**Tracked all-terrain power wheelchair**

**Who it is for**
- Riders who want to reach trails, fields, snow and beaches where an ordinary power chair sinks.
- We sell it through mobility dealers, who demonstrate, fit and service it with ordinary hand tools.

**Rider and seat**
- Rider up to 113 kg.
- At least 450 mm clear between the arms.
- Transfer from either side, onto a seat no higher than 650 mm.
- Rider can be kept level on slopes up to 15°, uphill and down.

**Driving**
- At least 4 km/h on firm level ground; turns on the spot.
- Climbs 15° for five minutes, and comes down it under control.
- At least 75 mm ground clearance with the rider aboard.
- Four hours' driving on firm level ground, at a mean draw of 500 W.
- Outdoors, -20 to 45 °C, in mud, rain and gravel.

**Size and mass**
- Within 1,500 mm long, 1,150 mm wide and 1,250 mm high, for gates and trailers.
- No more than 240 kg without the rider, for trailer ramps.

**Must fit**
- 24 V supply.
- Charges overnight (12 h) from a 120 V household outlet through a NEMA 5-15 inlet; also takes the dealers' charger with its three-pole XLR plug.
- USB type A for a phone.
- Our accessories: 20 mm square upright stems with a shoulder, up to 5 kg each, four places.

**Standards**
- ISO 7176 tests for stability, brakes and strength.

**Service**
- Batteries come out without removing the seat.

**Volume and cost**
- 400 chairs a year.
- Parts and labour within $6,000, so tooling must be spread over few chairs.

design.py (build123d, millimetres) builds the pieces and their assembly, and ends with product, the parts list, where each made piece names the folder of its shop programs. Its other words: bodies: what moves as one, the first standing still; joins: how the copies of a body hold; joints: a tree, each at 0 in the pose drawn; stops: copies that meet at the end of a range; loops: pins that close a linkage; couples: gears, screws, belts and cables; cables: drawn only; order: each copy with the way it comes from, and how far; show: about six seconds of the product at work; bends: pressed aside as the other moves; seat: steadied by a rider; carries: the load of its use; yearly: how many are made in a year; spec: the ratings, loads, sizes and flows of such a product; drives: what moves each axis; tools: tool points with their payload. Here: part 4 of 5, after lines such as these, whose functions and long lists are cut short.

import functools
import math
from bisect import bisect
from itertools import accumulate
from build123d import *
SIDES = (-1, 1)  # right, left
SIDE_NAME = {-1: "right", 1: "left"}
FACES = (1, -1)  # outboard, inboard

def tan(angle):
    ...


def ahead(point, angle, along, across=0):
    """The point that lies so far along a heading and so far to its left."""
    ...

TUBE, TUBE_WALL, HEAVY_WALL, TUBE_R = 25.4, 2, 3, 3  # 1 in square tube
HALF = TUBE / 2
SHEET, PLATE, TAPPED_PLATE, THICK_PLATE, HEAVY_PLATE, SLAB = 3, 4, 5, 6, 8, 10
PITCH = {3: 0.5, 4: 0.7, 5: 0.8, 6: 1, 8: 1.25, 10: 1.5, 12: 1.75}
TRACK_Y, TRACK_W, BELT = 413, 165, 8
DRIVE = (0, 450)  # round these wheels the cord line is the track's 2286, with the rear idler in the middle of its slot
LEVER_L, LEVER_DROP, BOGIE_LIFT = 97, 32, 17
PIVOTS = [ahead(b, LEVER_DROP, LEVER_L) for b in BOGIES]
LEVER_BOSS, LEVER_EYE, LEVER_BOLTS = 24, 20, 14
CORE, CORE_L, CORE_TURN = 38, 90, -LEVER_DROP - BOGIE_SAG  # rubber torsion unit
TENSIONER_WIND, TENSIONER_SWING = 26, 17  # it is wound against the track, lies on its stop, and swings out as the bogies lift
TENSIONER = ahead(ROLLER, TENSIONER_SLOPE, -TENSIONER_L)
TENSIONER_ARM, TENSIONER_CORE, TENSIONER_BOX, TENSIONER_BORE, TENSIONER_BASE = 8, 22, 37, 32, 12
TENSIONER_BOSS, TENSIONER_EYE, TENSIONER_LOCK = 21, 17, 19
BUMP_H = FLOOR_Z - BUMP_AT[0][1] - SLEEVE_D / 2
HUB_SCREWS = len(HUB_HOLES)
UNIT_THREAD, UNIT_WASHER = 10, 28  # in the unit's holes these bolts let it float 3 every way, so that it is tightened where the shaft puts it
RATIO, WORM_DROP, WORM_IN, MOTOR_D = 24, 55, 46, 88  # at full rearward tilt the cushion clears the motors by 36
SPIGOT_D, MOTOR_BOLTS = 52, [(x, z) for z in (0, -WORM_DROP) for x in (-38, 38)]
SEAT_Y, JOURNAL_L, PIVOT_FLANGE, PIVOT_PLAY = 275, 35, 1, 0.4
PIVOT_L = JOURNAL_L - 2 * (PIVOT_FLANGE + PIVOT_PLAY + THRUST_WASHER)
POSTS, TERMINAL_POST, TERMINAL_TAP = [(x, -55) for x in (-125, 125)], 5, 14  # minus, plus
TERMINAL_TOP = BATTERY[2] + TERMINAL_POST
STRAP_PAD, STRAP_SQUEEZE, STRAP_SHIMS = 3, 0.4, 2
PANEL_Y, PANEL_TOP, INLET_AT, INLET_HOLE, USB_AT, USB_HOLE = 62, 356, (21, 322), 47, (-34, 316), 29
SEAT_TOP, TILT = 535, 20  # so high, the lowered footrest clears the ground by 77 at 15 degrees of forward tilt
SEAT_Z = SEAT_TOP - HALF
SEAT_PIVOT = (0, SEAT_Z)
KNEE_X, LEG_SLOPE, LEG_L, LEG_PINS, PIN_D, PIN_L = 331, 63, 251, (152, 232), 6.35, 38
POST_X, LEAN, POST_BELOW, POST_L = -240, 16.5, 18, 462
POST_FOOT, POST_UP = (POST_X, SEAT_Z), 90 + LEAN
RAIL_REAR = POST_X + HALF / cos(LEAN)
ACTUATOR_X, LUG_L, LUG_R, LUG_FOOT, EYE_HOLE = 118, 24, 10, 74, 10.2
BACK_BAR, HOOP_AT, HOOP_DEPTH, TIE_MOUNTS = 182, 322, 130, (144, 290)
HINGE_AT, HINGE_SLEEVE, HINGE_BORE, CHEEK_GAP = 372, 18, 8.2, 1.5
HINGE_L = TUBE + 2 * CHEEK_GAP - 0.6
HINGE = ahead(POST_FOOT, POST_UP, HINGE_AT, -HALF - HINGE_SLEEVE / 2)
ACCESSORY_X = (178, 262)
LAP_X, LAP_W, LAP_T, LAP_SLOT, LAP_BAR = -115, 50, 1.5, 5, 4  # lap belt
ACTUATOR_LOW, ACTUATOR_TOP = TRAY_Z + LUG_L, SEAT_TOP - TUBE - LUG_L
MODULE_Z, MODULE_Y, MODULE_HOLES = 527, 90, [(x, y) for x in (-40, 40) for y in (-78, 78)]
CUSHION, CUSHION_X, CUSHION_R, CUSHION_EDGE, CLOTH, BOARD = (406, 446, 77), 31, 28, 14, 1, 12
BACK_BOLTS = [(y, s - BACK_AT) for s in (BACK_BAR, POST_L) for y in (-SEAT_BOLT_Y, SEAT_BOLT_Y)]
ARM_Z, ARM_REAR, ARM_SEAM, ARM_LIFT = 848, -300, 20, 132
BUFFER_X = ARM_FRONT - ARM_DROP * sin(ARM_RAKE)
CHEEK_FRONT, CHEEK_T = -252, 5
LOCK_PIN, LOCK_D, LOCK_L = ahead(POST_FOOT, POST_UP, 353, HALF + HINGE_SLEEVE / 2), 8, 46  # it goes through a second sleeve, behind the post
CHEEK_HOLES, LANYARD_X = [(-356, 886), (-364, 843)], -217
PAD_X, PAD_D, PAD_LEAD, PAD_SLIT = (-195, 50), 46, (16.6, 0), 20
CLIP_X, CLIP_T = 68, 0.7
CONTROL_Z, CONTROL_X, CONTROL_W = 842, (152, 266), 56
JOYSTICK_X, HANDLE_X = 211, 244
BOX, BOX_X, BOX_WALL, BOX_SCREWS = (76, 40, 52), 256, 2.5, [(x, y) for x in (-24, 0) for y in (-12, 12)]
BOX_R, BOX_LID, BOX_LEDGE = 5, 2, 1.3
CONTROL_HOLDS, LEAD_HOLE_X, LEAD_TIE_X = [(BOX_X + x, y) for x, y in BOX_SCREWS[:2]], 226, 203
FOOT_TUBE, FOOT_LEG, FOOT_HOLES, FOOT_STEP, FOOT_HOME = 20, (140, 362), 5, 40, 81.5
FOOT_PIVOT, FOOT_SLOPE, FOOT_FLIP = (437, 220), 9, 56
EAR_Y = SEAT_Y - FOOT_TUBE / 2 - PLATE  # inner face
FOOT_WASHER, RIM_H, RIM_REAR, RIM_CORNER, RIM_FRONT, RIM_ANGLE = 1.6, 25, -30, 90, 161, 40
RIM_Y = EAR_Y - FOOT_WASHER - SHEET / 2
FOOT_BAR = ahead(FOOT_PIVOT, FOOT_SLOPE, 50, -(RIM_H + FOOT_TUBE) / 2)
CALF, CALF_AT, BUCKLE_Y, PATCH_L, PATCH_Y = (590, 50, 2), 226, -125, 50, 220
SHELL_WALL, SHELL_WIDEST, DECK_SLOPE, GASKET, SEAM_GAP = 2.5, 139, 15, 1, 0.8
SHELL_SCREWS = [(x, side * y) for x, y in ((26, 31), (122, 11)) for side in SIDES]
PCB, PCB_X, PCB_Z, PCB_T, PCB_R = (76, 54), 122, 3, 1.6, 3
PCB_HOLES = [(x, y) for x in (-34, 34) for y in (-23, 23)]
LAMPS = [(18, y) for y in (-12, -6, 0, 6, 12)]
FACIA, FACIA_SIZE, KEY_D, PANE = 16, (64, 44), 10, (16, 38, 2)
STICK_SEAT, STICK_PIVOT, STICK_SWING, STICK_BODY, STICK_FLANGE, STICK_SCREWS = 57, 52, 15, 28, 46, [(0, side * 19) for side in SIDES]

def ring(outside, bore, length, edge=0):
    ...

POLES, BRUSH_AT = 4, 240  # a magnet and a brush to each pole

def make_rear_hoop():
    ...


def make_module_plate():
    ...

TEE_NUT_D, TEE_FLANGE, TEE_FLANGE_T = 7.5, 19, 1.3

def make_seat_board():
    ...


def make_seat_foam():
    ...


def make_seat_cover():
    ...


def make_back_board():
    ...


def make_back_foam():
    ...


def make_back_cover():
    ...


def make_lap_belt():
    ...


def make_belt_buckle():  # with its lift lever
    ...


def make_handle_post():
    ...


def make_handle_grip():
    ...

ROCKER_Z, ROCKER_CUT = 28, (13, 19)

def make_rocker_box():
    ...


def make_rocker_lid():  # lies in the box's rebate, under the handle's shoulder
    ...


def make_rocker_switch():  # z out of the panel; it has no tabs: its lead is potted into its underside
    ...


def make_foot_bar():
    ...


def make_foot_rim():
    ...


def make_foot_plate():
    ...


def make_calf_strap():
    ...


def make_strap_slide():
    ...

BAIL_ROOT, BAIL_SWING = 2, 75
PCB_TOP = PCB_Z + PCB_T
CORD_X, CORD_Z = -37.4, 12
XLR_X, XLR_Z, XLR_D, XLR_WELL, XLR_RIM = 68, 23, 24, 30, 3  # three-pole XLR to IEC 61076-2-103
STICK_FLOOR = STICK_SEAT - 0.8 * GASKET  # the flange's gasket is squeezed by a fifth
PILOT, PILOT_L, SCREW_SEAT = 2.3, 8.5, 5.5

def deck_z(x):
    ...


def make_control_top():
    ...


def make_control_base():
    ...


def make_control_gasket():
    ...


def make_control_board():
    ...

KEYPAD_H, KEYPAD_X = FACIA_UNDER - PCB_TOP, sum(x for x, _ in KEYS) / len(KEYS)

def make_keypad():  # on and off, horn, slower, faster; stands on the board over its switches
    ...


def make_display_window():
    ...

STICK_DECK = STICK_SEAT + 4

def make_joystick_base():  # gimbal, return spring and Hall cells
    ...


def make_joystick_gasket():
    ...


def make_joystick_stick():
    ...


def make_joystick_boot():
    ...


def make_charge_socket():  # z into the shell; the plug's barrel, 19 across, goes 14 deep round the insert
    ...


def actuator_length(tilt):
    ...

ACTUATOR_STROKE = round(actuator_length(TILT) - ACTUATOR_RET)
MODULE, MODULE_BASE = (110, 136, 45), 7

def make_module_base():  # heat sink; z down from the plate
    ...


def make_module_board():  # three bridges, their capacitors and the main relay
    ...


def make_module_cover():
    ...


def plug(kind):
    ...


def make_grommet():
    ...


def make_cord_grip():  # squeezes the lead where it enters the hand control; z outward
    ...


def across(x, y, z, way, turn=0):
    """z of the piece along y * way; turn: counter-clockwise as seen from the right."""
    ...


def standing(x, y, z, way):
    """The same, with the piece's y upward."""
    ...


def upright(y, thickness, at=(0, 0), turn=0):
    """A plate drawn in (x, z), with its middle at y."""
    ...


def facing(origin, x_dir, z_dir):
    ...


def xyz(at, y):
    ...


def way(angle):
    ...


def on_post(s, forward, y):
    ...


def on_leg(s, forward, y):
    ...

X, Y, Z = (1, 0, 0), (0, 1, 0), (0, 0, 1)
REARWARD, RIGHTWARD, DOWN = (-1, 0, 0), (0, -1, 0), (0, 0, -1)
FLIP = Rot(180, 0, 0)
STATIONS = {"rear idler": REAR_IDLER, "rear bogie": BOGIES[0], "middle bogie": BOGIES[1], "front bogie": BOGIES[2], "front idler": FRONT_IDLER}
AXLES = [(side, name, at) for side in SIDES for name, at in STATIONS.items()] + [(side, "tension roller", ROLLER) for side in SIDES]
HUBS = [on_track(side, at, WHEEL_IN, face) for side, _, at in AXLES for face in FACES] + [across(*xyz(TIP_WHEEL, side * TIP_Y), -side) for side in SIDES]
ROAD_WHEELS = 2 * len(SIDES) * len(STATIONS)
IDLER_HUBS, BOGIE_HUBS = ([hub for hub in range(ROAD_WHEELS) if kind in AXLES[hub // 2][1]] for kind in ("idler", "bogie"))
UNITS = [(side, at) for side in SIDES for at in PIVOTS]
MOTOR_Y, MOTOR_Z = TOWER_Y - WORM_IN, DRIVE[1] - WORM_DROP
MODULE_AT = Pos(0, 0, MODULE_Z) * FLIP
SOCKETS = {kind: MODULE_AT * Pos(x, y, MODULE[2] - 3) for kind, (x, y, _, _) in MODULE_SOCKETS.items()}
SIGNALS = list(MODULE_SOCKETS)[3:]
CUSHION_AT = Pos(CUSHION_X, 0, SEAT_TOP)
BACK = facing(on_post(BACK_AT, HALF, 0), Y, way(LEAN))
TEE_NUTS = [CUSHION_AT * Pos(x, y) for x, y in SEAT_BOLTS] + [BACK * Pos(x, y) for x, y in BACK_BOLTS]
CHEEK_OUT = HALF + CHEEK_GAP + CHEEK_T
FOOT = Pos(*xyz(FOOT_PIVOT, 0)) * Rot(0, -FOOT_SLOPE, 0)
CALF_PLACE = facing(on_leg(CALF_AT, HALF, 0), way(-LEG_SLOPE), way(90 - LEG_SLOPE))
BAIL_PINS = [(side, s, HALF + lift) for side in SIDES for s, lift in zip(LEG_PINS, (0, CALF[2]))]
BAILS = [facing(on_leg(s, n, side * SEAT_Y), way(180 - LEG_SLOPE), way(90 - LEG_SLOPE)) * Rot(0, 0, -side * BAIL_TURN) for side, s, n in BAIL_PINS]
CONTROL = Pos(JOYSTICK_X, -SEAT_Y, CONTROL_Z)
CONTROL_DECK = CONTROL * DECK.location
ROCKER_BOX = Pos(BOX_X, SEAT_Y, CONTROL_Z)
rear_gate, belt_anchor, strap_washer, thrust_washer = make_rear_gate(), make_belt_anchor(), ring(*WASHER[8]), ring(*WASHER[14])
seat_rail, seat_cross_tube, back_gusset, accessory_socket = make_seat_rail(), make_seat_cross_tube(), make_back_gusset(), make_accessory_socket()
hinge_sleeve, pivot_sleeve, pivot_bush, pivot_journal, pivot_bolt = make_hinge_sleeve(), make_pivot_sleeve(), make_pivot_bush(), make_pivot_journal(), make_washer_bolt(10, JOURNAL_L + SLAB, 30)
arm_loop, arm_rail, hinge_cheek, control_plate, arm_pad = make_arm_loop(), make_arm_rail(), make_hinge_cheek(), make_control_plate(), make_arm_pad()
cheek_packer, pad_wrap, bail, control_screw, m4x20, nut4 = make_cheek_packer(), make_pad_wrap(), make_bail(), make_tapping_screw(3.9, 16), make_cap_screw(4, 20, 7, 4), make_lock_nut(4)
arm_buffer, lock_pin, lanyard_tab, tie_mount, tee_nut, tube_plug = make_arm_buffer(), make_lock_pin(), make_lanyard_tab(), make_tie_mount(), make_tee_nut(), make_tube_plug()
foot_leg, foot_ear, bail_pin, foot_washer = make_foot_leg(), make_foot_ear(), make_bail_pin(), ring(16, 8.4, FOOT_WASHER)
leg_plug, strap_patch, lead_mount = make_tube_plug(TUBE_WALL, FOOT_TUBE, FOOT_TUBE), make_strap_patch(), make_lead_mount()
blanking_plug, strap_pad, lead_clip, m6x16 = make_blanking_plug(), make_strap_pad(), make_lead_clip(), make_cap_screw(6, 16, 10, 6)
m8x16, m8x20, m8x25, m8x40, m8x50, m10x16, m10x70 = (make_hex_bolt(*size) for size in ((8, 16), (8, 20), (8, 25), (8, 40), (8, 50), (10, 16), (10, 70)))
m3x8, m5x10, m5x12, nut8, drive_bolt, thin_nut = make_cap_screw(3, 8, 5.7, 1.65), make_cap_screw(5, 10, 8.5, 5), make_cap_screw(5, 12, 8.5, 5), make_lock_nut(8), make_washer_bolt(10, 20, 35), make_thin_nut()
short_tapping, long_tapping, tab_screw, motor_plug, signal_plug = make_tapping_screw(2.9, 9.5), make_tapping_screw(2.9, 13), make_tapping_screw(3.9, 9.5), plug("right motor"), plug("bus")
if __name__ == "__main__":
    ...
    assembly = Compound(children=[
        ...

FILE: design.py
        facing(on_post(HOOP_AT, -HALF, -SEAT_Y), way(LEAN + 180), way(POST_UP + 180)) * make_rear_hoop(),  # Rear hoop-1
        *[upright(side * SEAT_Y, PLATE, (RAIL_REAR - HALF * tan(LEAN), SEAT_TOP)) * back_gusset for side in SIDES],  # Back gusset
        *[Pos(x, side * (SEAT_Y + TUBE), SEAT_TOP - TUBE) * accessory_socket for side in SIDES for x in ACCESSORY_X],  # Accessory socket
        *[upright(side * SEAT_Y, HINGE_L, HINGE) * hinge_sleeve for side in SIDES],  # Hinge sleeve
        *[upright(side * SEAT_Y, HINGE_L, LOCK_PIN) * hinge_sleeve for side in SIDES],  # Lock sleeve
        *[upright(side * SEAT_Y, PIVOT_L, SEAT_PIVOT) * pivot_sleeve for side in SIDES],  # Pivot sleeve
        *[across(*xyz(SEAT_PIVOT, side * SEAT_Y + face * PIVOT_L / 2), face) * pivot_bush for side in SIDES for face in FACES],  # Pivot bush
        Pos(0, 0, MODULE_Z) * make_module_plate(),  # Module plate-1
        MODULE_AT * make_module_base(),  # Power module base-1
        MODULE_AT * Pos(0, 0, MODULE_BASE) * make_module_board(),  # Power module board-1
        MODULE_AT * Pos(0, 0, MODULE_BASE) * make_module_cover(),  # Power module cover-1
        *[MODULE_AT * Pos(x, y, MODULE_BASE) * m5x12 for x, y in MODULE_HOLES],  # Module screw with thread lock
        SOCKETS["battery"] * plug("battery"),  # Battery plug-1
        *[SOCKETS[kind] * motor_plug for kind in ("right motor", "left motor")],  # Motor plug
        *[SOCKETS[kind] * signal_plug for kind in SIGNALS],  # Signal plug
        CUSHION_AT * make_seat_board(),  # Seat board-1
        CUSHION_AT * make_seat_foam(),  # Seat foam-1
        CUSHION_AT * make_seat_cover(),  # Seat cover-1
        BACK * make_back_board(),  # Back board-1
        BACK * make_back_foam(),  # Back foam-1
        BACK * make_back_cover(),  # Back cover-1
        *[place * Pos(0, 0, BOARD) * tee_nut for place in TEE_NUTS],  # Tee nut
        *[place * Pos(0, 0, -TUBE_WALL) * FLIP * m6x16 for place in TEE_NUTS],  # Cushion screw with thread lock
        *[BACK * Pos(x, y, -TUBE) * FLIP * blanking_plug for x, y in BACK_BOLTS],  # Blanking plug
        *[facing(on_post(s, 0, side * (SEAT_Y - HALF)), way(POST_UP), (0, -side, 0)) * tie_mount for side in SIDES for s in TIE_MOUNTS],  # Tie mount
        *[Pos(BUFFER_X, side * SEAT_Y, SEAT_TOP) * arm_buffer for side in SIDES],  # Arm buffer
        Pos(LAP_X, 0, 0) * make_lap_belt(),  # Lap belt-1
        Pos(LAP_X, 0, SEAT_TOP + CUSHION[2] + LAP_T) * make_belt_buckle(),  # Belt buckle-1
        *[standing(LAP_X, side * (SEAT_Y + HALF), SEAT_Z, side) * belt_anchor for side in SIDES],  # Belt anchor
        *[across(LAP_X, side * (SEAT_Y + HALF + SHEET), SEAT_Z, side) * m8x40 for side in SIDES],  # Belt bolt
        *[across(LAP_X, side * (SEAT_Y - HALF), SEAT_Z, -side) * nut8 for side in SIDES],  # Belt nut
        # arms
        *[across(ARM_SEAM, side * SEAT_Y, ARM_Z, -1) * arm_loop for side in SIDES],  # Arm loop
        *[facing((ARM_REAR, side * SEAT_Y, ARM_Z), Y, X) * arm_rail for side in SIDES],  # Arm rail
        *[upright(side * (SEAT_Y + face * (CHEEK_OUT - CHEEK_T / 2)), CHEEK_T) * hinge_cheek for side in SIDES for face in FACES],  # Hinge cheek
        *[upright(side * (SEAT_Y + face * (HALF + CHEEK_GAP / 2)), CHEEK_GAP) * cheek_packer for side in SIDES for face in FACES],  # Cheek packer
        *[Pos(0, side * SEAT_Y, CONTROL_Z - THICK_PLATE) * control_plate for side in SIDES],  # Control plate
        *[facing((PAD_X[0], side * SEAT_Y, ARM_Z), (0, -side, 0), X) * arm_pad for side in SIDES],  # Arm pad
        *[facing((PAD_X[0], side * SEAT_Y, ARM_Z), (0, -side, 0), X) * pad_wrap for side in SIDES],  # Pad wrap
        *[across(*xyz(HINGE, side * (SEAT_Y + CHEEK_OUT)), side) * m8x50 for side in SIDES],  # Hinge bolt
        *[across(*xyz(HINGE, side * (SEAT_Y - CHEEK_OUT)), -side) * nut8 for side in SIDES],  # Hinge nut
        *[across(*xyz(LOCK_PIN, side * (SEAT_Y + CHEEK_OUT)), side, 90) * lock_pin for side in SIDES],  # Arm lock pin
        *[across(LANYARD_X, side * (SEAT_Y + HALF), ARM_Z, side) * lanyard_tab for side in SIDES],  # Lanyard tab
        *[across(LANYARD_X, side * (SEAT_Y + HALF + 1), ARM_Z, side) * tab_screw for side in SIDES],  # Lanyard screw
        *[facing((CLIP_X, side * SEAT_Y, ARM_Z), (0, -side, 0), (-side, 0, 0)) * lead_clip for side in SIDES],  # Lead clip
        *[Pos(CLIP_X, side * SEAT_Y, ARM_Z - HALF - CLIP_T) * FLIP * tab_screw for side in SIDES],  # Clip screw
        *[Pos(LEAD_TIE_X, side * SEAT_Y, CONTROL_Z - THICK_PLATE) * FLIP * lead_mount for side in SIDES],  # Lead mount
        # hand control and grab handle
        CONTROL * make_control_base(),  # Control base-1
        CONTROL * make_control_top(),  # Control top-1
        CONTROL * facing((CORD_X, 0, CORD_Z), Y, REARWARD) * make_cord_grip(),  # Cord grip-1
        CONTROL_DECK * Pos(0, 0, -GASKET / 2) * make_control_gasket(),  # Control gasket-1
        CONTROL_DECK * Pos(PCB_X, 0, PCB_Z) * make_control_board(),  # Control board-1
        CONTROL_DECK * Pos(PCB_X + KEYPAD_X, 0, PCB_TOP) * make_keypad(),  # Keypad-1
        CONTROL_DECK * Pos(PCB_X + LAMPS[0][0], 0, FACIA) * make_display_window(),  # Display window-1
        CONTROL * Pos(XLR_X, 0, XLR_Z) * make_charge_socket(),  # Charge socket-1
        CONTROL * Pos(XLR_X, 0, XLR_Z + SHELL_WALL) * ring(XLR_D + 4, XLR_D, 4),  # Socket nut-1
        CONTROL * Pos(0, 0, (STICK_SEAT + STICK_FLOOR - GASKET) / 2) * make_joystick_gasket(),  # Joystick gasket-1
        CONTROL * make_joystick_base(),  # Joystick base-1
        CONTROL * make_joystick_stick(),  # Joystick stick-1
        CONTROL * Pos(0, 0, STICK_DECK) * make_joystick_boot(),  # Joystick boot-1
        *[CONTROL * Pos(*at, STICK_FLOOR - SHELL_WALL) * FLIP * m3x8 for at in STICK_SCREWS],  # Joystick screw
        *[CONTROL_DECK * Pos(PCB_X + x, y, PCB_Z) * FLIP * short_tapping for x, y in PCB_HOLES],  # Board screw
        *[CONTROL * Pos(x, y, deck_z(x) - SCREW_SEAT) * FLIP * long_tapping for x, y in SHELL_SCREWS],  # Shell screw
        *[Pos(x, y - SEAT_Y, CONTROL_Z - THICK_PLATE) * FLIP * control_screw for x, y in CONTROL_HOLDS],  # Control screw
        Pos(LEAD_HOLE_X, SEAT_Y, CONTROL_Z - THICK_PLATE) * make_grommet(),  # Grommet-1
        ROCKER_BOX * make_rocker_box(),  # Rocker box-1
        ROCKER_BOX * Pos(0, 0, BOX[2] - BOX_LID) * make_rocker_lid(),  # Rocker lid-1
        ROCKER_BOX * facing((-BOX[0] / 2, 0, ROCKER_Z), Z, REARWARD) * make_rocker_switch(),  # Tilt rocker switch-1
        *[ROCKER_BOX * Pos(x, y, BOX_WALL) * m4x20 for x, y in BOX_SCREWS],  # Box screw
        *[ROCKER_BOX * Pos(x, y, -THICK_PLATE) * FLIP * nut4 for x, y in BOX_SCREWS],  # Box nut
        Pos(HANDLE_X, SEAT_Y, CONTROL_Z) * make_handle_post(),  # Handle post-1
        Pos(HANDLE_X, SEAT_Y, CONTROL_Z + BOX[2] + 4) * make_handle_grip(),  # Handle grip-1
        Pos(HANDLE_X, SEAT_Y, CONTROL_Z - THICK_PLATE) * FLIP * m8x20,  # Handle bolt with thread lock-1
        # footrest
        *[facing(on_leg(FOOT_LEG[0], 0, side * SEAT_Y), way(90 - LEG_SLOPE), way(-LEG_SLOPE)) * foot_leg for side in SIDES],  # Foot leg
        *[facing(on_leg(FOOT_LEG[1], 0, side * SEAT_Y), Y, way(-LEG_SLOPE)) * leg_plug for side in SIDES],  # Leg plug
        *[upright(side * (EAR_Y + PLATE / 2), PLATE) * foot_ear for side in SIDES],  # Foot ear
        across(*xyz(FOOT_BAR, -EAR_Y), 1, FOOT_SLOPE) * make_foot_bar(),  # Foot bar-1
        FOOT * Pos(RIM_REAR, -RIM_Y) * make_foot_rim(),  # Foot rim-1
        FOOT * Pos(0, 0, RIM_H / 2 - SHEET) * make_foot_plate(),  # Foot plate-1
        *[across(*xyz(FOOT_PIVOT, side * EAR_Y), -side) * foot_washer for side in SIDES],  # Friction washer
        *[across(*xyz(FOOT_PIVOT, side * (EAR_Y + PLATE)), side) * m8x20 for side in SIDES],  # Foot hinge bolt
        *[across(*xyz(FOOT_PIVOT, side * (RIM_Y - SHEET / 2)), -side, FOOT_SLOPE) * nut8 for side in SIDES],  # Foot hinge nut
        CALF_PLACE * make_calf_strap(),  # Calf strap-1
        CALF_PLACE * Pos(0, BUCKLE_Y) * make_strap_slide(),  # Strap slide-1
        *[CALF_PLACE * Pos(0, side * PATCH_Y, CALF[2]) * strap_patch for side in SIDES],  # Strap patch
        *[place * bail_pin for place in BAILS],  # Bail pin
        *[place * bail for place in BAILS],  # Bail
    ])


# ---------------------------------------------------------------- the product

GREY, BLACK, ZINC, NYLON, RUBBER = "#5f6368 paint", "#1e1f21 paint", "zinc steel", "#242425 plastic", "black rubber"
STEEL, STRONG, SHAFT_STEEL = "mild steel S235", "structural steel S355", "steel C45"


def copy(name, *numbers):
    return [f"{name}-{n}" for n in numbers or (1,)]


def share(name, index, each=1):
    """The copies that belong to the index-th of several like groups."""
    return copy(name, *range(index * each + 1, (index + 1) * each + 1))


def every(name, count):
    return share(name, 0, count)


def made(material, finish, *names, **words):
    return {name: {"folder": name.lower().replace(" ", "_"), "material": material, "finish": finish, **words} for name in names}


def bought(what, material, finish, grams, **words):
    return {"bought": what, "material": material, "finish": finish, "grams": grams, **words}


def standard(what, *names):
    return {name: {"bought": what, "finish": ZINC} for name in names}


def thread(male, d, start, end, pitch=None):
    return {"male": male, "d": d, "pitch": pitch or PITCH[d], "from": list(start), "to": list(end)}


def stud(d, z0, z1, pitch=None, male=True):
    return [thread(male, d, (0, 0, z0), (0, 0, z1), pitch)]


GEARMOTOR = ("wheelchair gearmotor: four-pole brushed motor 24 V 750 W 3300 rpm with suppressor and thermistor, worm gearbox 24:1 with a hollow shaft 25, 44 N m, 66 N m for 10 minutes, "
             "spring brake 4 N m 24 V 0.5 A with a release lever and a sealed freewheel switch")
WHEEL_BEARING = "double-row angular contact ball bearing 3004-2RS, 20 x 42 x 16, sealed"
TORSION = "rubber torsion spring unit 38 x 80 with foot, 250 N m at 30 degrees"
DRIVE_BEARING = "oval flanged bearing unit UCFL205, sealed, shaft 25, bolts 99 apart"
TENSIONING = "rubber torsion tensioner, arm 110, 250 N at 30 degrees"
ACTUATOR = f"electric linear actuator 24 V 4 A, 6000 N, 5 mm/s, stroke {ACTUATOR_STROKE}, with end switches and a position potentiometer"
POWER_MODULE = ("wheelchair power module 24 V 2 x 120 A with main relay, hard-wired enable, RS-485 input with time-out and ramped stop, brake outputs that sense an open circuit, motor thermistor inputs, "
                "two analogue inputs that limit speed, actuator output limited to 5 A, accessory output limited to 3 A, fused charge input 8 A and charge inhibit")
JOYSTICK = "Hall joystick 5 V, two axes with two opposed outputs each, spring centred, with knob, boot and flange gasket"
LAP_BELT = "wheelchair lap belt, webbing 50, with lift buckle and two anchor plates"
BAIL_PIN = "lock pin 6.35 x 38 with a spring bail that latches over its tip"
ARM_PAD = "arm pad for 25.4 square tube, 245 long: a slit foam roll in a hook-and-loop wrap"
WHEEL_BOLT, LEVER_BOLT, HOUSING_BOLT, DRIVE_BOLT, GEARBOX_BOLT, TENSIONER_BOLT, PIVOT_BOLT, HANDLE_BOLT, STRAP_SCREW, BRACKET_BOLT, BEARING_BOLT = (
    f"{name} bolt with thread lock" for name in ("Wheel", "Lever", "Housing", "Drive", "Gearbox", "Tensioner", "Pivot", "Handle", "Strap", "Bracket", "Bearing"))
CUSHION_SCREW, CHARGER_SCREW, BREAKER_SCREW, MODULE_SCREW, SPROCKET_SCREW, TENSIONER_SCREW, INLET_SCREW, SENSOR_SCREW = (
    f"{name} screw with thread lock" for name in ("Cushion", "Charger", "Breaker", "Module", "Sprocket", "Tensioner", "Inlet", "Sensor"))
INNER_RING, OUTER_RING = "Wheel bearing inner ring", "Wheel bearing outer ring"

PIECES = {
    **made(STRONG, GREY, "Inner plate", "Floor plate", "Front rib", "Jack rib", "Saddle plate", "Tower", "Tower gusset", "Actuator lug", "Actuator beam", "Stub axle",
           "Front cross tube", "Side rail", "Cradle post", "Cradle tube", "Socket tube", "Rear socket", "Seat rail", "Seat cross tube", "Back hoop", "Rear hoop", "Accessory socket",
           "Back gusset", "Hinge sleeve", "Pivot sleeve", "Module plate", "Arm loop", "Arm rail", "Hinge cheek", "Control plate"),
    "Earth sleeve": {"folder": "hinge_sleeve", "material": STRONG, "finish": GREY},  # its ends are masked, and stay bare for the lug
    "Lock sleeve": {"folder": "hinge_sleeve", "material": STRONG, "finish": GREY},
    **made(STEEL, GREY, "Outer plate right", "Outer plate left", "Battery tray", "Battery guide", "Charger rack", "Port panel", "Rail cap", "Cheek packer"),
    **made(STEEL, BLACK, "Rear gate", "Bearing bracket", "Foot rim", "Foot plate"),
    **made(STRONG, BLACK, "Battery strap", "Bogie lever", "Foot leg", "Foot ear", "Foot bar"),
    **made(SHAFT_STEEL, ZINC, "Axle", "Drive shaft", "Drive hub", "Pivot journal", "Handle post"),
    **made(STRONG, ZINC, "Bogie sleeve", "Idler sleeve", "Roller sleeve", "Wheel spacer", "Bogie spacer"),
    **made("PBT-GF30", NYLON, "Road wheel", "Roller", "Drive disc"),
    **made("acetal (POM)", NYLON, "Sprocket"),
    **made("plywood", "#151516 paint", "Seat board", "Back board"),
    **made("foam", "#d8d2b8 foam", "Seat foam", "Back foam"),
    **made("fabric", "#151516 fabric", "Seat cover", "Back cover", "Calf strap", "Strap patch"),
    **made("ASA", NYLON, "Control base", "Control top", "Rocker lid"),
    **made("PA12", NYLON, "Rocker box"),
    **made("rubber EPDM", RUBBER, "Control gasket", "Strap pad"),
    **made("silicone", "#3a3c40 rubber", "Keypad"),
    **made("acrylic", "clear", "Display window"),
    **made("FR4", "green", "Control board"),
    "Rubber track": bought("endless rubber track 165 x 2286, corded, 36 drive lugs at 63.5 mm pitch", "rubber NR", "#161617 rubber", 7200),
    INNER_RING: bought(WHEEL_BEARING, "bearing steel 100Cr6", "steel", 45), OUTER_RING: bought(WHEEL_BEARING, "bearing steel 100Cr6", "steel", 52),
    "Circlip": bought("internal circlip DIN 472 42 x 1.75", "spring steel", "blackened steel", 5.4, flexible=True),
    WHEEL_BOLT: bought("hexagon bolt M10 x 20, 8.8, with captive washer 30", "steel", ZINC, 35, threads=stud(10, 0, -20)),
    DRIVE_BOLT: bought("hexagon bolt M10 x 20, 8.8, with captive washer 35", "steel", ZINC, 40, threads=stud(10, 0, -20)),
    BRACKET_BOLT: bought("hexagon bolt M10 x 20, 8.8, with captive washer 24", "steel", ZINC, 29, threads=stud(10, 0, -17.5)),
    BEARING_BOLT: bought("hexagon bolt M10 x 25, 8.8, with captive washer 28", "steel", ZINC, 36, threads=stud(UNIT_THREAD, 0, -22.5)),
    SPROCKET_SCREW: bought("shoulder screw 8 x 12, M6, ISO 7379, 12.9", "alloy steel 12.9", ZINC, 12, threads=stud(6, 0, -11)),

    "Drive bearing housing": bought(DRIVE_BEARING, "cast iron", BLACK, 430), "Drive bearing insert": bought(DRIVE_BEARING, "steel", "steel", 105), "Drive bearing inner ring": bought(DRIVE_BEARING, "steel", "steel", 86),
    "Torsion housing": bought(TORSION, "aluminium", BLACK, 335),
    "Torsion core": bought(TORSION, "aluminium", "aluminium", 300, threads=[thread(False, 8, (*ahead((0, 0), 90 * k, LEVER_BOLTS), face * CORE_L / 2), (*ahead((0, 0), 90 * k, LEVER_BOLTS), face * (CORE_L / 2 - 22))) for face in FACES for k in range(4)]),
    "Torsion cord": bought(TORSION, "rubber NR", RUBBER, 16),
    "Tensioner housing": bought(TENSIONING, "steel", BLACK, 340, threads=[thread(False, d, (x, 0, 0), (x, 0, TENSIONER_BASE)) for d, x in ((10, 0), (6, -TENSIONER_LOCK))]),
    "Tensioner arm": bought(TENSIONING, "steel", BLACK, 440),
    "Tensioner cord": bought(TENSIONING, "rubber NR", RUBBER, 3),
    "Bump stop": bought("conical rubber bump stop 30 x 50 with M8 stud", "rubber NR", RUBBER, 40, threads=stud(8, BUMP_H, BUMP_H + 10)),
    **{f"Gearbox case {name}": bought(GEARMOTOR, "aluminium", "#424446 paint", 1300, threads=[thread(False, 8, (x, -side * y, 0), (x, -side * y, -20)) for x, y in MOTOR_BOLTS]) for side, name in SIDE_NAME.items()},
    "Gearbox output": bought(GEARMOTOR, "steel and bronze", "steel", 1100),
    "Output bearing": bought(GEARMOTOR, "steel", "steel", 80), "Worm bearing": bought(GEARMOTOR, "steel", "steel", 30), "Output seal": bought(GEARMOTOR, "rubber NBR", RUBBER, 5),
    "Motor armature": bought(GEARMOTOR, "steel and copper", "copper", 3400), "Motor stator": bought(GEARMOTOR, "steel and ferrite", "#2c2d2f paint", 2200),
    "Motor end bell": bought(GEARMOTOR, "aluminium", "#2c2d2f paint", 300), "Motor brush": bought(GEARMOTOR, "carbon", "black plastic", 10),
    "Brake disc": bought(GEARMOTOR, "friction lining", "#6b5a48 plastic", 50), "Brake body": bought(GEARMOTOR, "steel and copper", BLACK, 1100), "Brake release lever": bought(GEARMOTOR, "steel", BLACK, 15),
    "Freewheel switch": bought(GEARMOTOR, "PA6", "black plastic", 6),
    "Inclinometer": bought("inclinometer sensor, one axis, 45 degrees each way, gyro-compensated, 5 V, 0.5 to 4.5 V out, IP67, with a potted lead", "PA6", "black plastic", 50),
    "Drive key": bought("parallel key DIN 6885 A 8 x 7 x 40", "steel", "steel", 17),
    "Battery": bought("AGM battery 12 V 100 Ah, group 27", "lead in an ABS case", "#6f7171 plastic", 30000, threads=[thread(False, 8, (*at, TERMINAL_TOP), (*at, TERMINAL_TOP - TERMINAL_TAP)) for at in POSTS]),
    "Battery lug": bought("crimp cable lug 25 mm2, M8, sleeved", "copper", "#b01e1e plastic", 14), "Earth lug": bought("crimp ring terminal M8, sleeved green and yellow", "copper", "#4d8a35 plastic", 3),
    "Charging lug": bought("crimp ring terminal M8 for a charging lead, sleeved", "copper", "#d8b820 plastic", 3), "Terminal cap": bought("rubber cap for an M8 battery terminal", "rubber EPDM", RUBBER, 7),
    "Terminal bolt": bought("hexagon bolt M8 x 16 with captive spring washer", "stainless steel", "stainless steel", 13, threads=stud(8, 0, -13.5)),
    "Lead clip": bought("P-clip for a 6 mm lead", "stainless steel", "stainless steel", 3),
    "Charger": bought("on-board battery charger, two banks, 120 V in, 2 x 12 V 10 A out, IP67, with drive inhibit, mains fuse, fused leads and thermal cut-out", "aluminium", BLACK, 3600),
    "Main breaker": bought("circuit breaker 24 V 150 A with trip button, IP67", "bakelite", "black plastic", 150),
    "Mains inlet": bought("flanged mains inlet NEMA 5-15, 125 V 15 A, moulded onto its three-core cord with a strain relief, IP67 behind the panel", "PVC", "black plastic", 90),
    "Inlet cap": bought("weatherproof rubber cap for the mains inlet", "rubber EPDM", RUBBER, 10),
    "USB outlet": bought("twin USB outlet 24 V in, 5 V 2 x 2.1 A", "PA6", "black plastic", 35, threads=stud(USB_HOLE, 0, -25, 1.5)),
    "Outlet nut": bought("panel nut for the USB outlet", "PA6", "black plastic", 4, threads=stud(USB_HOLE, 0, 8, 1.5, False)),
    "Actuator housing": bought(ACTUATOR, "aluminium and zinc", BLACK, 857), "Actuator motor": bought(ACTUATOR, "steel", BLACK, 525), "Actuator rod": bought(ACTUATOR, "stainless steel", "chrome", 527),
    "Lower clevis pin": bought("grooved clevis pin 10 x 33", "steel", ZINC, 26), "Upper clevis pin": bought("grooved clevis pin 10 x 30", "steel", ZINC, 24), "Clevis clip": {"bought": "DIN6799 8"},
    PIVOT_BOLT: bought("hexagon bolt M10 x 45, 8.8, with captive washer 30", "steel", ZINC, 51, threads=stud(10, 0, -45)),
    "Hinge bolt": bought("hexagon bolt ISO 4014 M8 x 50, 8.8", "steel", ZINC, 24, threads=stud(8, -28, -50)),
    "Pivot bush": bought("flanged plain bush 15 x 17 x 12, bronze backed PTFE", "bronze", "bronze", 6),
    "Power module base": bought(POWER_MODULE, "aluminium", "aluminium", 400), "Power module board": bought(POWER_MODULE, "FR4", "green", 330), "Power module cover": bought(POWER_MODULE, "PC-ABS", "black plastic", 110),
    "Battery plug": bought("keyed plug, two poles, 175 A, 280 A for a minute", "PA6", "black plastic", 45), "Motor plug": bought("keyed plug for motor, brake and thermistor, six poles, 120 A", "PA6", "black plastic", 25),
    "Signal plug": bought("keyed, sealed plug, up to eight poles, 10 A", "PA6", "black plastic", 6),
    "Tee nut": bought("tee nut M6 x 9, steel", "mild steel", ZINC, 4, threads=stud(6, -9, TEE_FLANGE_T, male=False)),
    "Tube plug": bought("ribbed plug for 25.4 square tube, wall 2", "LDPE", "black plastic", 4), "Rail plug": bought("ribbed plug for 25.4 x 50.8 tube, wall 3", "LDPE", "black plastic", 7),
    "Leg plug": bought("ribbed plug for 20 square tube, wall 2", "LDPE", "black plastic", 3), "Lead mount": bought("push-in cable tie mount with a ribbed stem, for a 5 mm hole", "PA6", "black plastic", 1),
    "Cord grip": bought("rubber strain relief for a 6 mm lead and a 9 mm hole", "rubber EPDM", RUBBER, 1), "Tie mount": bought("push-in cable tie mount", "PA6", "black plastic", 1),
    "Arm buffer": bought("push-in rubber buffer 19 x 8", "rubber EPDM", RUBBER, 3), "Arm pad": bought(ARM_PAD, "foam", "#151516 foam", 20),
    "Pad wrap": bought(ARM_PAD, "fabric", "#151516 fabric", 30),
    "Arm lock pin": bought("detent pin 8 x 40 with ring, hardened stainless, 60 kN double shear", "stainless steel", "stainless steel", 25), "Lanyard tab": bought("lanyard tab", "stainless steel", "stainless steel", 3),
    "Bail pin": bought(BAIL_PIN, "steel", ZINC, 13), "Bail": bought(BAIL_PIN, "spring steel", ZINC, 3),
    "Lap belt": bought(LAP_BELT, "polyester webbing", "#151516 fabric", 60), "Belt buckle": bought(LAP_BELT, "steel", BLACK, 110), "Belt anchor": bought(LAP_BELT, "steel", BLACK, 36),
    "Strap slide": bought("webbing slide for 50 mm", "acetal (POM)", "black plastic", 7),
    "Joystick base": bought(JOYSTICK, "PA6-GF30", "black plastic", 45, threads=[thread(False, 3, (*at, STICK_SEAT), (*at, STICK_DECK)) for at in STICK_SCREWS]),
    "Joystick stick": bought(JOYSTICK, "steel and nylon", NYLON, 25), "Joystick boot": bought(JOYSTICK, "rubber EPDM", RUBBER, 6), "Joystick gasket": bought(JOYSTICK, "rubber EPDM", RUBBER, 1),
    "Charge socket": bought("XLR socket, three poles, 10 A, for an outside charger: plus, minus, inhibit", "PA6", "black plastic", 10, threads=stud(XLR_D, 0, 12, 1)),
    "Socket nut": bought("panel nut for the XLR socket", "PA6", "black plastic", 1, threads=stud(XLR_D, 0, 4, 1, False)),
    "Blanking plug": bought("rubber blanking plug for an 11 mm hole", "rubber EPDM", RUBBER, 1), "Grommet": bought("rubber grommet 6 x 9", "rubber EPDM", RUBBER, 1),
    "Tilt rocker switch": bought("sealed rocker switch with a potted lead, one pole, (on)-off-(on), 24 V 0.5 A", "PA6", "black plastic", 8), "Handle grip": bought("rubber grip for a 22 bar", "rubber EPDM", "#222325 rubber", 45),
    "Friction washer": {"bought": "NYLON M8"},
    **standard("ISO4017 M8x16", HOUSING_BOLT), **standard("ISO4017 M8x25", GEARBOX_BOLT),
    **standard("ISO4017 M8x20", LEVER_BOLT, HANDLE_BOLT, STRAP_SCREW, "Gate bolt", "Foot hinge bolt"),
    **standard("ISO4017 M8x40", "Earth bolt", "Belt bolt"), **standard("ISO4762 M6x16", CUSHION_SCREW), **standard("ISO4017 M6x12", TENSIONER_SCREW),
    **standard("ISO4017 M10x16", TENSIONER_BOLT), **standard("ISO4017 M10x70", "Jack screw"), **standard("ISO4035 M10", "Jack lock nut"),
    **standard("ISO7040 M8", "Gate nut", "Earth nut", "Hinge nut", "Foot hinge nut", "Belt nut"), **standard("ISO7089 M8", "Strap washer"), **standard("ISO7089 M14", "Thrust washer"),
    **standard("ISO4762 M5x10", CHARGER_SCREW, BREAKER_SCREW, SENSOR_SCREW), **standard("ISO4762 M5x12", MODULE_SCREW), **standard("TAPPING 3.9x16", "Control screw"),
    **standard("ISO7380 M3x8", "Joystick screw"), **standard("ISO7380 M4x8", INLET_SCREW),
    **standard("TAPPING 2.9x9.5", "Board screw"), **standard("TAPPING 2.9x13", "Shell screw"), **standard("ISO4762 M4x20", "Box screw"), **standard("ISO10511 M4", "Box nut"), **standard("TAPPING 3.9x9.5", "Lanyard screw", "Clip screw"),
}


def wheel(hub):
    return f"Road wheel-{hub + 1}" if hub < ROAD_WHEELS else f"Roller-{hub - ROAD_WHEELS + 1}"


def spacer(hub):
    return [f"{name}-{hubs.index(hub) + 1}" for name, hubs in (("Wheel spacer", IDLER_HUBS), ("Bogie spacer", BOGIE_HUBS)) if hub in hubs]


def axle_set(index):
    """An axle with what is clamped on it."""
    return share("Axle", index) + share(INNER_RING, index, 2) + share(WHEEL_BOLT, index, 2) + spacer(2 * index) + spacer(2 * index + 1)


def hinge(name, on, moves, at, axis=RIGHTWARD, **words):
    return {"name": name, "type": "hinge", "on": on, "moves": moves, "at": list(at), "axis": list(axis), **words}


def slide(name, on, moves, at, axis, travel, **words):
    return {"name": name, "type": "slide", "on": on, "moves": moves, "at": list(at), "axis": list(axis), "range": list(travel), **words}


def actuator_travel(tilt):
    return round(actuator_length(tilt) - actuator_length(0), 1)


def joined(how, first, *others):
    return [[name, first, how] for name in others]


HAND_CONTROL = (copy("Control base") + copy("Control top") + copy("Control gasket") + copy("Control board") + copy("Keypad") + copy("Display window") + copy("Charge socket") + copy("Socket nut") + copy("Joystick base")
                + copy("Joystick boot") + copy("Joystick gasket") + copy("Cord grip") + every("Joystick screw", 2) + every("Board screw", 4) + every("Shell screw", 4) + every("Control screw", 2))
GRAB_HANDLE = copy("Grommet") + copy("Rocker box") + copy("Tilt rocker switch") + copy("Rocker lid") + every("Box screw", 4) + every("Box nut", 4) + copy("Handle post") + copy("Handle grip") + copy(HANDLE_BOLT)
MODULE_PARTS = copy("Power module base") + copy("Power module board") + copy("Power module cover")
MODULE_PLUGS = copy("Battery plug") + every("Motor plug", 2) + every("Signal plug", len(SIGNALS))
BELT_PARTS = copy("Lap belt") + copy("Belt buckle") + every("Belt anchor", 2)
SEAT_COUNTS = {"Seat rail": 2, "Seat cross tube": 3, "Actuator beam": 1, "Back hoop": 1, "Rear hoop": 1, "Back gusset": 2, "Accessory socket": 4, "Hinge sleeve": 2, "Pivot sleeve": 2, "Pivot bush": 4, "Module plate": 1,
               MODULE_SCREW: 4, "Seat board": 1, "Seat foam": 1, "Seat cover": 1, "Back board": 1, "Back foam": 1, "Back cover": 1, "Tee nut": 8, CUSHION_SCREW: 8, "Tie mount": 4, "Arm buffer": 2,
               "Blanking plug": 4, "Lock sleeve": 2, "Belt bolt": 2, "Belt nut": 2}

BODIES = {
    "frame": copy("Front cross tube"),
    "seat": [c for name, count in SEAT_COUNTS.items() for c in every(name, count)] + MODULE_PARTS + MODULE_PLUGS + BELT_PARTS + copy("Actuator lug", 2) + copy("Tube plug", 7, 8),
    "actuator": copy("Actuator housing") + copy("Actuator motor") + copy("Lower clevis pin") + copy("Clevis clip"),
    "actuator rod": copy("Actuator rod") + copy("Upper clevis pin") + copy("Clevis clip", 2),
    "footrest": every("Foot leg", 2) + every("Foot ear", 2) + copy("Foot bar") + every("Leg plug", 2),
    "foot plate": copy("Foot rim") + copy("Foot plate") + every("Friction washer", 2) + every("Foot hinge bolt", 2) + every("Foot hinge nut", 2),
    "calf strap": copy("Calf strap") + copy("Strap slide") + every("Strap patch", 2),
    "joystick": copy("Joystick stick"),
}
PIN_NAMES = [f"{SIDE_NAME[side]} {'upper' if s == LEG_PINS[0] else 'lower'} footrest pin" for side, s, _ in BAIL_PINS]
BAIL_NAMES = [f"{pin} bail" for pin in PIN_NAMES]
PINS_OUT, STRAP_OFF = {**dict.fromkeys(BAIL_NAMES, BAIL_SWING), **dict.fromkeys(PIN_NAMES, PIN_L)}, 200
JOINTS = [
    hinge("seat tilt", "frame", "seat", xyz(SEAT_PIVOT, 0), range=[-TILT, TILT]),
    hinge("actuator swing", "frame", "actuator", (ACTUATOR_X, 0, ACTUATOR_LOW), range=[-1, 4.2]),
    slide("actuator stroke", "actuator", "actuator rod", (ACTUATOR_X, 0, ACTUATOR_TOP), Z, (actuator_travel(-TILT), actuator_travel(TILT))),
    slide("calf strap off", "seat", "calf strap", on_leg(CALF_AT, HALF, 0), way(90 - LEG_SLOPE), (0, STRAP_OFF), comes_out=True, after=PINS_OUT, holds_by=["Bail pin-2", "Calf strap-1"]),  # in the footrest's highest setting it goes on the upper pins
    slide("footrest height", "seat", "footrest", on_leg(LEG_L, 0, 0), way(-LEG_SLOPE), (-FOOT_HOME, 0), comes_out=True, after={**PINS_OUT, "calf strap off": STRAP_OFF}, holds_by=["Bail pin-2", "Foot leg-1"]),
    hinge("foot plate flip", "footrest", "foot plate", xyz(FOOT_PIVOT, 0), range=[0, FOOT_FLIP], holds_by=["Friction washer-1", "Foot ear-1"]),
]
for k, (side, s, n) in enumerate(BAIL_PINS):
    pin, bail, root = PIN_NAMES[k], BAIL_NAMES[k], Plane(BAILS[k] * Pos(0, 0, BAIL_ROOT))
    BODIES[pin], BODIES[bail] = share("Bail pin", k), share("Bail", k)
    JOINTS += [slide(pin, "seat", pin, on_leg(s, n, side * SEAT_Y), way(90 - LEG_SLOPE), (0, PIN_L), comes_out=True, after={bail: BAIL_SWING}, holds_by="hand"),
               hinge(bail, pin, bail, root.origin, -root.y_dir, range=[0, BAIL_SWING], holds_by=BODIES[bail] + BODIES[pin])]

# The rear idlers are set in their slots by the jack screws, until the track holds the tensioner arms just on their stops (about 600 N), and then clamped; they are listed as fixed
# Lifted off the ground, the bogies drop by their sag; their range starts at the laden height
COUPLES, DRIVES, STOPS, JOINS, BENDS = [], [], [], [], []
for i, side in enumerate(SIDES):
    name, y = SIDE_NAME[side], side * TRACK_Y
    BODIES[f"{name} sprocket"] = (share("Drive shaft", i) + share("Gearbox output", i) + share("Drive key", i, 3) + share("Drive hub", i, 2) + share("Sprocket", i, 2) + share(SPROCKET_SCREW, i, 2 * HUB_SCREWS)
                                  + share("Drive bearing inner ring", i) + share("Drive disc", i, 2) + share(DRIVE_BOLT, i))
    BODIES[f"{name} armature"] = share("Motor armature", i) + share("Brake disc", i)
    BODIES[f"{name} tensioner"] = share("Tensioner arm", i) + share("Roller sleeve", i, 2) + axle_set(2 * len(STATIONS) + i)
    BODIES[f"{name} arm"] = ([c for piece in ("Arm loop", "Arm rail", "Control plate", "Arm pad", "Pad wrap", "Hinge bolt", "Hinge nut", "Lanyard tab", "Lanyard screw", "Lead clip", "Clip screw", "Lead mount") for c in share(piece, i)]
                             + share("Hinge cheek", i, 2) + share("Cheek packer", i, 2) + (HAND_CONTROL, GRAB_HANDLE)[i])
    BODIES[f"{name} lock pin"] = share("Arm lock pin", i)
    JOINTS += [
        hinge(f"{name} track", "frame", f"{name} sprocket", xyz(DRIVE, y), Y),
        hinge(f"{name} motor", "frame", f"{name} armature", (DRIVE[0], side * MOTOR_Y, MOTOR_Z), X),
        hinge(f"{name} tensioner", "frame", f"{name} tensioner", xyz(TENSIONER, y), Y, range=[-TENSIONER_SWING, 0], holds_by=[f"Tensioner arm-{i + 1}", f"Tensioner cord-{4 * i + 1}"]),
        hinge(f"{name} arm lift", "seat", f"{name} arm", xyz(HINGE, side * SEAT_Y), range=[0, ARM_LIFT], after={f"{name} lock pin": LOCK_L}, holds_by="hand"),
        slide(f"{name} lock pin", f"{name} arm", f"{name} lock pin", xyz(LOCK_PIN, side * SEAT_Y), (0, side, 0), (0, LOCK_L), comes_out=True),  # its detent ball keeps it in
    ]
    COUPLES.append({"follows": f"{name} motor", "drive": f"{name} track", "ratio": RATIO, "between": [f"Motor armature-{i + 1}", f"Gearbox output-{i + 1}"], "unit": True})
    DRIVES.append({"joint": f"{name} track", "by": [f"Motor stator-{i + 1}", f"Motor armature-{i + 1}"], "rated": 44, "peak": 130, "speed": 825, "brake": True})
    STOPS.append({"joint": f"{name} tensioner", "at": 0, "between": [f"Tensioner arm-{i + 1}", f"Front rib-{i + 1}"]})
    STOPS.append({"joint": f"{name} arm lift", "at": 0, "between": [f"Arm loop-{i + 1}", f"Arm buffer-{i + 1}"]})
    for k, bogie in enumerate(list(STATIONS)[1:4]):
        unit = 3 * i + k
        BODIES[f"{name} {bogie}"] = share("Torsion core", unit) + share("Bogie lever", unit, 2) + share(LEVER_BOLT, unit, 8) + share("Bogie sleeve", unit) + axle_set(len(STATIONS) * i + k + 1)
        JOINTS.append(hinge(f"{name} {bogie}", "frame", f"{name} {bogie}", xyz(PIVOTS[k], y), Y, range=[0, BOGIE_LIFT], holds_by=[f"Torsion core-{unit + 1}", f"Torsion cord-{4 * unit + 1}"]))
        STOPS.append({"joint": f"{name} {bogie}", "at": BOGIE_LIFT, "between": [f"Bogie sleeve-{unit + 1}", f"Bump stop-{unit + 1}"]})
        BENDS += [[cord, f"Torsion core-{unit + 1}"] for cord in share("Torsion cord", unit, 4)]
    BENDS += [[cord, f"Tensioner arm-{i + 1}"] for cord in share("Tensioner cord", i, 4)]

    rail, sockets, plates = f"Side rail-{i + 1}", share("Socket tube", i, 2), [f"Inner plate-{i + 1}", f"Outer plate {name}-1"]
    JOINS += joined("weld", rail, "Front cross tube-1", *share("Rail cap", i), *share("Cradle post", i, 2), *sockets, *share("Tower", i), *share("Stub axle", i))
    JOINS += [[post, tube, "weld"] for post, tube in zip(share("Cradle post", i, 2), every("Cradle tube", 2))]
    JOINS += joined("weld", f"Tower gusset-{i + 1}", f"Tower-{i + 1}", sockets[0]) + joined("weld", plates[0], "Front cross tube-1", plates[1])
    for plate in plates:
        JOINS += joined("weld", plate, *sockets, *(f"{piece}-{i + 1}" for piece in ("Rear socket", "Floor plate", "Front rib", "Jack rib", "Saddle plate")))
    JOINS += [[cap, tube, "press"] for cap, tube in zip(share("Tube plug", i, 3) + share("Rail plug", i) + copy("Tube plug", 7 + i), share("Rear socket", i) + sockets + [rail, "Back hoop-1"])]
    JOINS += joined("weld", f"Seat rail-{i + 1}", *every("Seat cross tube", 2), "Actuator beam-1", "Back hoop-1", *share("Back gusset", i), *share("Accessory socket", i, 2))
    JOINS += joined("weld", f"Seat rail-{i + 1}", *share("Pivot sleeve", i))  # TIG, with the beads dressed below the sleeve's ends
    JOINS += joined("weld", "Back hoop-1", *share("Back gusset", i), *share("Hinge sleeve", i), *share("Lock sleeve", i)) + joined("snap", "Back hoop-1", *share("Tie mount", i, 2))
    JOINS += joined("press", f"Pivot sleeve-{i + 1}", *share("Pivot bush", i, 2)) + joined("press", f"Seat rail-{i + 1}", *share("Arm buffer", i))
    JOINS += joined("weld", f"Arm rail-{i + 1}", *share("Arm loop", i), *share("Cheek packer", i, 2)) + joined("weld", f"Arm loop-{i + 1}", *share("Control plate", i))
    JOINS += [[cheek, packer, "weld"] for cheek, packer in zip(share("Hinge cheek", i, 2), share("Cheek packer", i, 2))]
    JOINS += joined("weld", f"Foot ear-{i + 1}", *share("Foot leg", i), "Foot bar-1") + joined("clamp", f"Arm rail-{i + 1}", *share("Arm pad", i))
    JOINS += joined("press", f"Foot leg-{i + 1}", *share("Leg plug", i)) + joined("press", f"Control plate-{i + 1}", *share("Lead mount", i)) + joined("sew", "Calf strap-1", *share("Strap patch", i))
JOINTS.append({"name": "joystick", "type": "ball", "on": "right arm", "moves": "joystick", "at": [JOYSTICK_X, -SEAT_Y, CONTROL_Z + STICK_PIVOT], "axis": list(Z),
               "range": [-STICK_SWING, STICK_SWING], "holds_by": ["Joystick stick-1", "Joystick boot-1"]})  # a spring inside the unit centres it
BENDS += [["Joystick boot-1", "Joystick stick-1"]]
DRIVES.append({"joint": "actuator stroke", "by": ["Actuator housing-1", "Actuator rod-1"], "rated": 6000, "peak": 6000, "speed": 5, "brake": True})  # it holds by its self-locking screw

for hub, place in enumerate(HUBS):
    if hub < 2 * len(AXLES):
        side, station, _ = AXLES[hub // 2]
        name = f"{SIDE_NAME[side]} {station} {('outer', 'inner')[hub % 2]} wheel"
        carrier = f"{SIDE_NAME[side]} {station}" if "bogie" in station else f"{SIDE_NAME[side]} tensioner" if "roller" in station else "frame"
        i = SIDES.index(side)
        COUPLES.append({"follows": name, "drive": f"{SIDE_NAME[side]} track", "between": [wheel(hub), f"{'Sprocket' if hub < ROAD_WHEELS else 'Drive disc'}-{2 * i + hub % 2 + 1}"], "belt": f"Rubber track-{i + 1}"})
    else:
        name, carrier = f"{SIDE_NAME[SIDES[hub % 2]]} anti-tip wheel", "frame"
    BODIES[name] = [wheel(hub)] + share(OUTER_RING, hub) + share("Circlip", hub)
    JOINTS.append(hinge(name, carrier, name, tuple(place.position), Y))
    JOINS += joined("press", wheel(hub), *share(OUTER_RING, hub)) + joined("snap", wheel(hub), *share("Circlip", hub))

JOINS += (joined("weld", "Battery tray-1", *every("Cradle tube", 2), *every("Battery guide", 2), "Charger rack-1", "Actuator lug-1") + joined("weld", "Front cross tube-1", "Port panel-1", "Earth sleeve-1")
          + joined("weld", "Back hoop-1", "Seat cross tube-3", "Rear hoop-1") + joined("weld", "Module plate-1", "Seat cross tube-1", "Actuator beam-1") + joined("weld", "Actuator beam-1", "Actuator lug-2")
          + joined("glue", "Battery strap-1", *every("Strap pad", 2)) + joined("weld", "Foot rim-1", "Foot plate-1")
          + joined("press", "Mains inlet-1", "Inlet cap-1") + joined("press", "Control plate-2", "Grommet-1") + joined("press", "Control base-1", "Cord grip-1") + joined("glue", "Control top-1", "Display window-1")
          + joined("press", "Seat cross tube-3", *share("Blanking plug", 0, 2)) + joined("press", "Back hoop-1", *share("Blanking plug", 1, 2))
          + [[cap, bolt, "press"] for cap, bolt in zip(every("Terminal cap", 4), every("Terminal bolt", 4))] + joined("snap", "Rocker box-1", "Tilt rocker switch-1") + joined("press", "Handle post-1", "Handle grip-1"))
JOINS += joined("press", "Power module cover-1", *MODULE_PLUGS)  # the plugs also latch
JOINS += joined("sew", "Calf strap-1", "Strap slide-1")
for k, pad in enumerate(("Seat", "Back")):
    JOINS += joined("glue", f"{pad} board-1", f"{pad} foam-1", f"{pad} cover-1")  # the cover's hem is also turned under and stapled
    JOINS += joined("press", f"{pad} board-1", *share("Tee nut", k, 4))  # their prongs are left off


def put(copies, direction=None, travel=40, **words):
    return {"put": copies, **({"from": list(direction), "travel": travel} if direction else {}), **words}


def mirrored(copies_of, travel, inward=False):
    """The same step on the right and on the left, each from its own side."""
    return [put(copies_of(i), (0, -side if inward else side, 0), travel) for i, side in enumerate(SIDES)]


def both(name, travel, each=1, inward=False):
    return mirrored(lambda i: share(name, i, each), travel, inward)


def group(name, *steps):
    return {"group": name, "steps": [step for item in steps for step in (item if isinstance(item, list) else [item])]}


def in_turn(name, count, direction, travel):
    return [put([c], direction, travel) for c in every(name, count)]


def wheel_on(hub):
    """Spacer, wheel and bolt, each along the axle."""
    return [put(copies, axis_of(HUBS[hub]), 25) for copies in (spacer(hub), [f"@wheel {hub + 1}"], share(WHEEL_BOLT, hub)) if copies]


def bogie(unit):
    """Built on the bench, with its axle in a vice for the inboard wheel's bolt."""
    outer, inner = BOGIE_HUBS[2 * unit:2 * unit + 2]
    outward, inward = axis_of(HUBS[outer]), axis_of(HUBS[inner])
    return group(f"bogie {unit + 1}", put(share("Torsion housing", unit) + share("Torsion core", unit) + share("Torsion cord", unit, 4)),
                 put(share("Bogie lever", 2 * unit + 1), inward, 20), put(share(LEVER_BOLT, 2 * unit + 1, 4), inward, 25), put(share("Axle", outer // 2), outward, 40), put(share("Bogie sleeve", unit), outward, 130),
                 put(share("Bogie lever", 2 * unit), outward, 40), put(share(LEVER_BOLT, 2 * unit, 4), outward, 25), wheel_on(inner))


def drive_shaft_set(i):
    """The shaft goes into its gearbox with the inner sprocket only. The bracket is set to the side plates and bolted down; then the bearing slides on, and is tightened where the shaft puts it."""
    name, outward, inward = SIDE_NAME[SIDES[i]], (0, SIDES[i], 0), (0, -SIDES[i], 0)
    hubs = [group(f"{name} hub {k + 1}", put(share("Drive hub", 2 * i + k)), put(share("Sprocket", 2 * i + k), heading, 40), put(share(SPROCKET_SCREW, 2 * i + k, HUB_SCREWS), heading, 35))
            for k, heading in enumerate((inward, outward))]
    shaft = group(f"{name} drive shaft", put(share("Drive shaft", i)), put(share("Drive disc", 2 * i + 1), outward, 180), put(copy("Drive key", 3 * i + 1, 3 * i + 2), X, 10), put([f"@{name} hub 2"], outward, 170))
    return [*hubs, shaft, put([f"@{name} drive shaft"], outward, 330), put(share("Bearing bracket", i), outward, 115), put(share(BRACKET_BOLT, i, 2), Z, 25),
            put([f"Drive bearing {part}-{i + 1}" for part in ("housing", "insert", "inner ring")], outward, 115), put(share(BEARING_BOLT, i, 2), outward, 50),
            put(copy("Drive key", 3 * i + 3), X, 10), put([f"@{name} hub 1"], outward, 70)]


def gearmotor(i):
    return (copy(f"Gearbox case {SIDE_NAME[SIDES[i]]}") + share("Output bearing", i, 2) + share("Worm bearing", i, 3) + share("Motor brush", i, POLES)
            + [f"{piece}-{i + 1}" for piece in ("Gearbox output", "Output seal", "Motor armature", "Motor stator", "Motor end bell", "Brake disc", "Brake body", "Brake release lever", "Freewheel switch")])


def axis_of(place):
    return [round(c, 5) for c in Plane(place).z_dir]


OUTER_HUBS = list(range(0, 2 * len(AXLES), 2))
DECK_UP, DECK_DOWN, BACK_FRONT, BACK_REAR = way(90 + DECK_SLOPE), way(DECK_SLOPE - 90), way(LEAN), way(LEAN + 180)
ORDER = [
    put(copy("Front cross tube")), put(copy("Earth sleeve"), X), put(every("Side rail", 2), REARWARD), put(every("Rail cap", 2), X), put(every("Cradle post", 4), DOWN), put(every("Cradle tube", 2), DOWN), put(copy("Battery tray"), Z, 160),
    put(copy("Actuator lug"), Z), put(copy("Charger rack"), Z), put(every("Battery guide", 2), Z), put(copy("Port panel"), Z), *both("Socket tube", 40, 2), *both("Stub axle", 40, 1, True),
    put(every("Tower", 2), Z), put(every("Tower gusset", 2), Z), *both("Inner plate", 140), *[step for name in ("Rear socket", "Floor plate", "Front rib", "Jack rib", "Saddle plate") for step in both(name, 40)],
    *mirrored(lambda i: copy(f"Outer plate {SIDE_NAME[SIDES[i]]}"), 140),
    *both("Tube plug", 20, 3), put(every("Rail plug", 2), REARWARD, 20),
    # suspension; each tensioner is wound up by its housing, and locked, once its track is on
    *[group(f"wheel {h + 1}", put([wheel(h)]), put(share(OUTER_RING, h) + share(INNER_RING, h), axis_of(place), 25), put(share("Circlip", h), axis_of(place), 15)) for h, place in enumerate(HUBS)],
    put(every("Jack lock nut", 4), X, 20), put(every("Jack screw", 4), X, 75), put(every("Bump stop", 6), DOWN),
    *[step for unit in range(len(UNITS)) for step in (bogie(unit), put([f"@bogie {unit + 1}"], DOWN, 120), put(share(HOUSING_BOLT, unit, 2), DOWN))],
    *[put(share("Tensioner housing", i) + share("Tensioner arm", i) + share("Tensioner cord", i, 4), X, 120) for i in range(2)], *both(TENSIONER_BOLT, 25, 1, True),
    put(every("Idler sleeve", 4), DOWN, 60), *mirrored(lambda i: copy("Axle", 5 * i + 1, 5 * i + 5, 11 + i), 170),
    *mirrored(lambda i: copy("Roller sleeve", 2 * i + 1), 80), *[put(copy("Roller sleeve", 2 * i + 2), path=[[0, -side * 85, 0], [0, 0, 60], [0, -side * 100, 0]]) for i, side in enumerate(SIDES)],
    *[step for hub in range(len(HUBS)) if hub not in BOGIE_HUBS + OUTER_HUBS for step in wheel_on(hub)],
    # supply, while the chassis is open from above
    put(copy("Earth bolt"), X, 50), *[put(copy(name), path=[[-30, 0, 0], [0, 0, 250]]) for name in ("Earth lug", "Earth nut")],
    put(copy("Mains inlet") + copy("USB outlet"), X, 70), put(every(INLET_SCREW, 3), X, 15), put(copy("Inlet cap"), X, 15), put(copy("Outlet nut"), REARWARD, 45),
    put(copy("Charger"), Z, 170), put(every(CHARGER_SCREW, 4), Y, 80), put(copy("Main breaker"), REARWARD), put(every(BREAKER_SCREW, 2), REARWARD),
    put(copy("Inclinometer"), REARWARD), put(every(SENSOR_SCREW, 2), REARWARD),
    put(copy("Actuator housing") + copy("Actuator motor") + copy("Actuator rod"), Z, 60), put(copy("Lower clevis pin"), path=[[0, -50, 0], [0, 0, 350]]),
    put(copy("Clevis clip"), REARWARD, 12),
    *[put(share("Battery", i), REARWARD, 400) for i in range(2)], group("hold-down", put(copy("Battery strap")), put(every("Strap pad", 2), DOWN, 10)),
    put(["@hold-down"], path=[[0, 0, 15], [-400, 0, 0]]), *in_turn("Strap washer", 2 * STRAP_SHIMS, Z, 30), *both(STRAP_SCREW, 100, 1, True),
    put(every("Rear gate", 2), REARWARD, 60), put(every("Gate bolt", 4), Z, 25), put(every("Gate nut", 4), DOWN, 20),
    *[put(every(name, 4), Z, 20) for name in ("Battery lug", "Charging lug", "Terminal bolt", "Terminal cap")],
    *[put(gearmotor(i), path=[[0, -side * 15, 0], [0, 0, 200]]) for i, side in enumerate(SIDES)], *both(GEARBOX_BOLT, 250, 4),
    # the seat is finished on the bench, and lowered over the towers
    *[group(f"{pad.lower()} pad", put(copy(f"{pad} board")), put(share("Tee nut", k, 4), up, 20), put(copy(f"{pad} foam"), up), put(copy(f"{pad} cover"), up, 90)) for k, (pad, up) in enumerate((("Seat", Z), ("Back", BACK_FRONT)))],
    group("seat", put(copy("Seat rail")), put(every("Seat cross tube", 2) + copy("Actuator beam"), Y), put(copy("Seat rail", 2), Y), both("Pivot sleeve", 40), put(copy("Module plate"), Z), put(copy("Actuator lug", 2), DOWN),
          both("Accessory socket", 40, 2), put(copy("Back hoop"), REARWARD), put(copy("Seat cross tube", 3), BACK_FRONT), put(copy("Rear hoop"), BACK_REAR), put(every("Back gusset", 2), way(50)),
          put(every("Hinge sleeve", 2), BACK_FRONT), put(every("Lock sleeve", 2), BACK_REAR), put(copy("Pivot bush", 1, 3), Y, 20), put(copy("Pivot bush", 2, 4), RIGHTWARD, 20),
          put(copy("Tube plug", 7, 8), way(POST_UP + 180), 20), both("Tie mount", 20, 2, True), put(every("Arm buffer", 2), Z, 20), put(MODULE_PARTS, DOWN, 80), put(every(MODULE_SCREW, 4), DOWN, 60),
          put(["@seat pad"], Z, 100), put(share(CUSHION_SCREW, 0, 4), DOWN, 45), put(BELT_PARTS, Z, 120), both("Belt bolt", 45), both("Belt nut", 20, 1, True)),
    put(["@seat"], Z, 400), put(copy("Thrust washer"), DOWN, 30), *both("Pivot journal", 40), put(copy("Thrust washer", 2), RIGHTWARD, 10), *both(PIVOT_BOLT, 50),
    put(copy("Upper clevis pin"), RIGHTWARD, 40), put(copy("Clevis clip", 2), REARWARD, 12), put(MODULE_PLUGS, DOWN, 20),
    # drives: each shaft slides into its gearbox from outside
    *[step for i in range(2) for step in drive_shaft_set(i)],
    *both("Rubber track", 180), *both(TENSIONER_SCREW, 20, 1, True), *mirrored(lambda i: copy("Drive disc", 2 * i + 1), 40), *both(DRIVE_BOLT, 25), *[step for hub in OUTER_HUBS for step in wheel_on(hub)],
    # arms and controls
    group("hand control top", put(copy("Control top")), put(copy("Display window"), DECK_UP, 20), put(copy("Joystick base") + copy("Joystick stick") + copy("Joystick boot") + copy("Joystick gasket"), Z, 50), put(every("Joystick screw", 2), DOWN, 40),
          put(copy("Keypad"), DECK_DOWN), put(copy("Control board"), DECK_DOWN), put(every("Board screw", 4), DECK_DOWN, 20)),
    group("hand control", put(copy("Control base")), put(copy("Cord grip"), REARWARD, 15), put(copy("Charge socket"), DOWN), put(copy("Socket nut"), Z), put(copy("Control gasket"), DECK_UP, 20),
          put(["@hand control top"], Z, 60), put(every("Shell screw", 4), DOWN, 60)),
    group("grab handle", put(copy("Rocker box")), put(copy("Tilt rocker switch"), REARWARD, 25)),
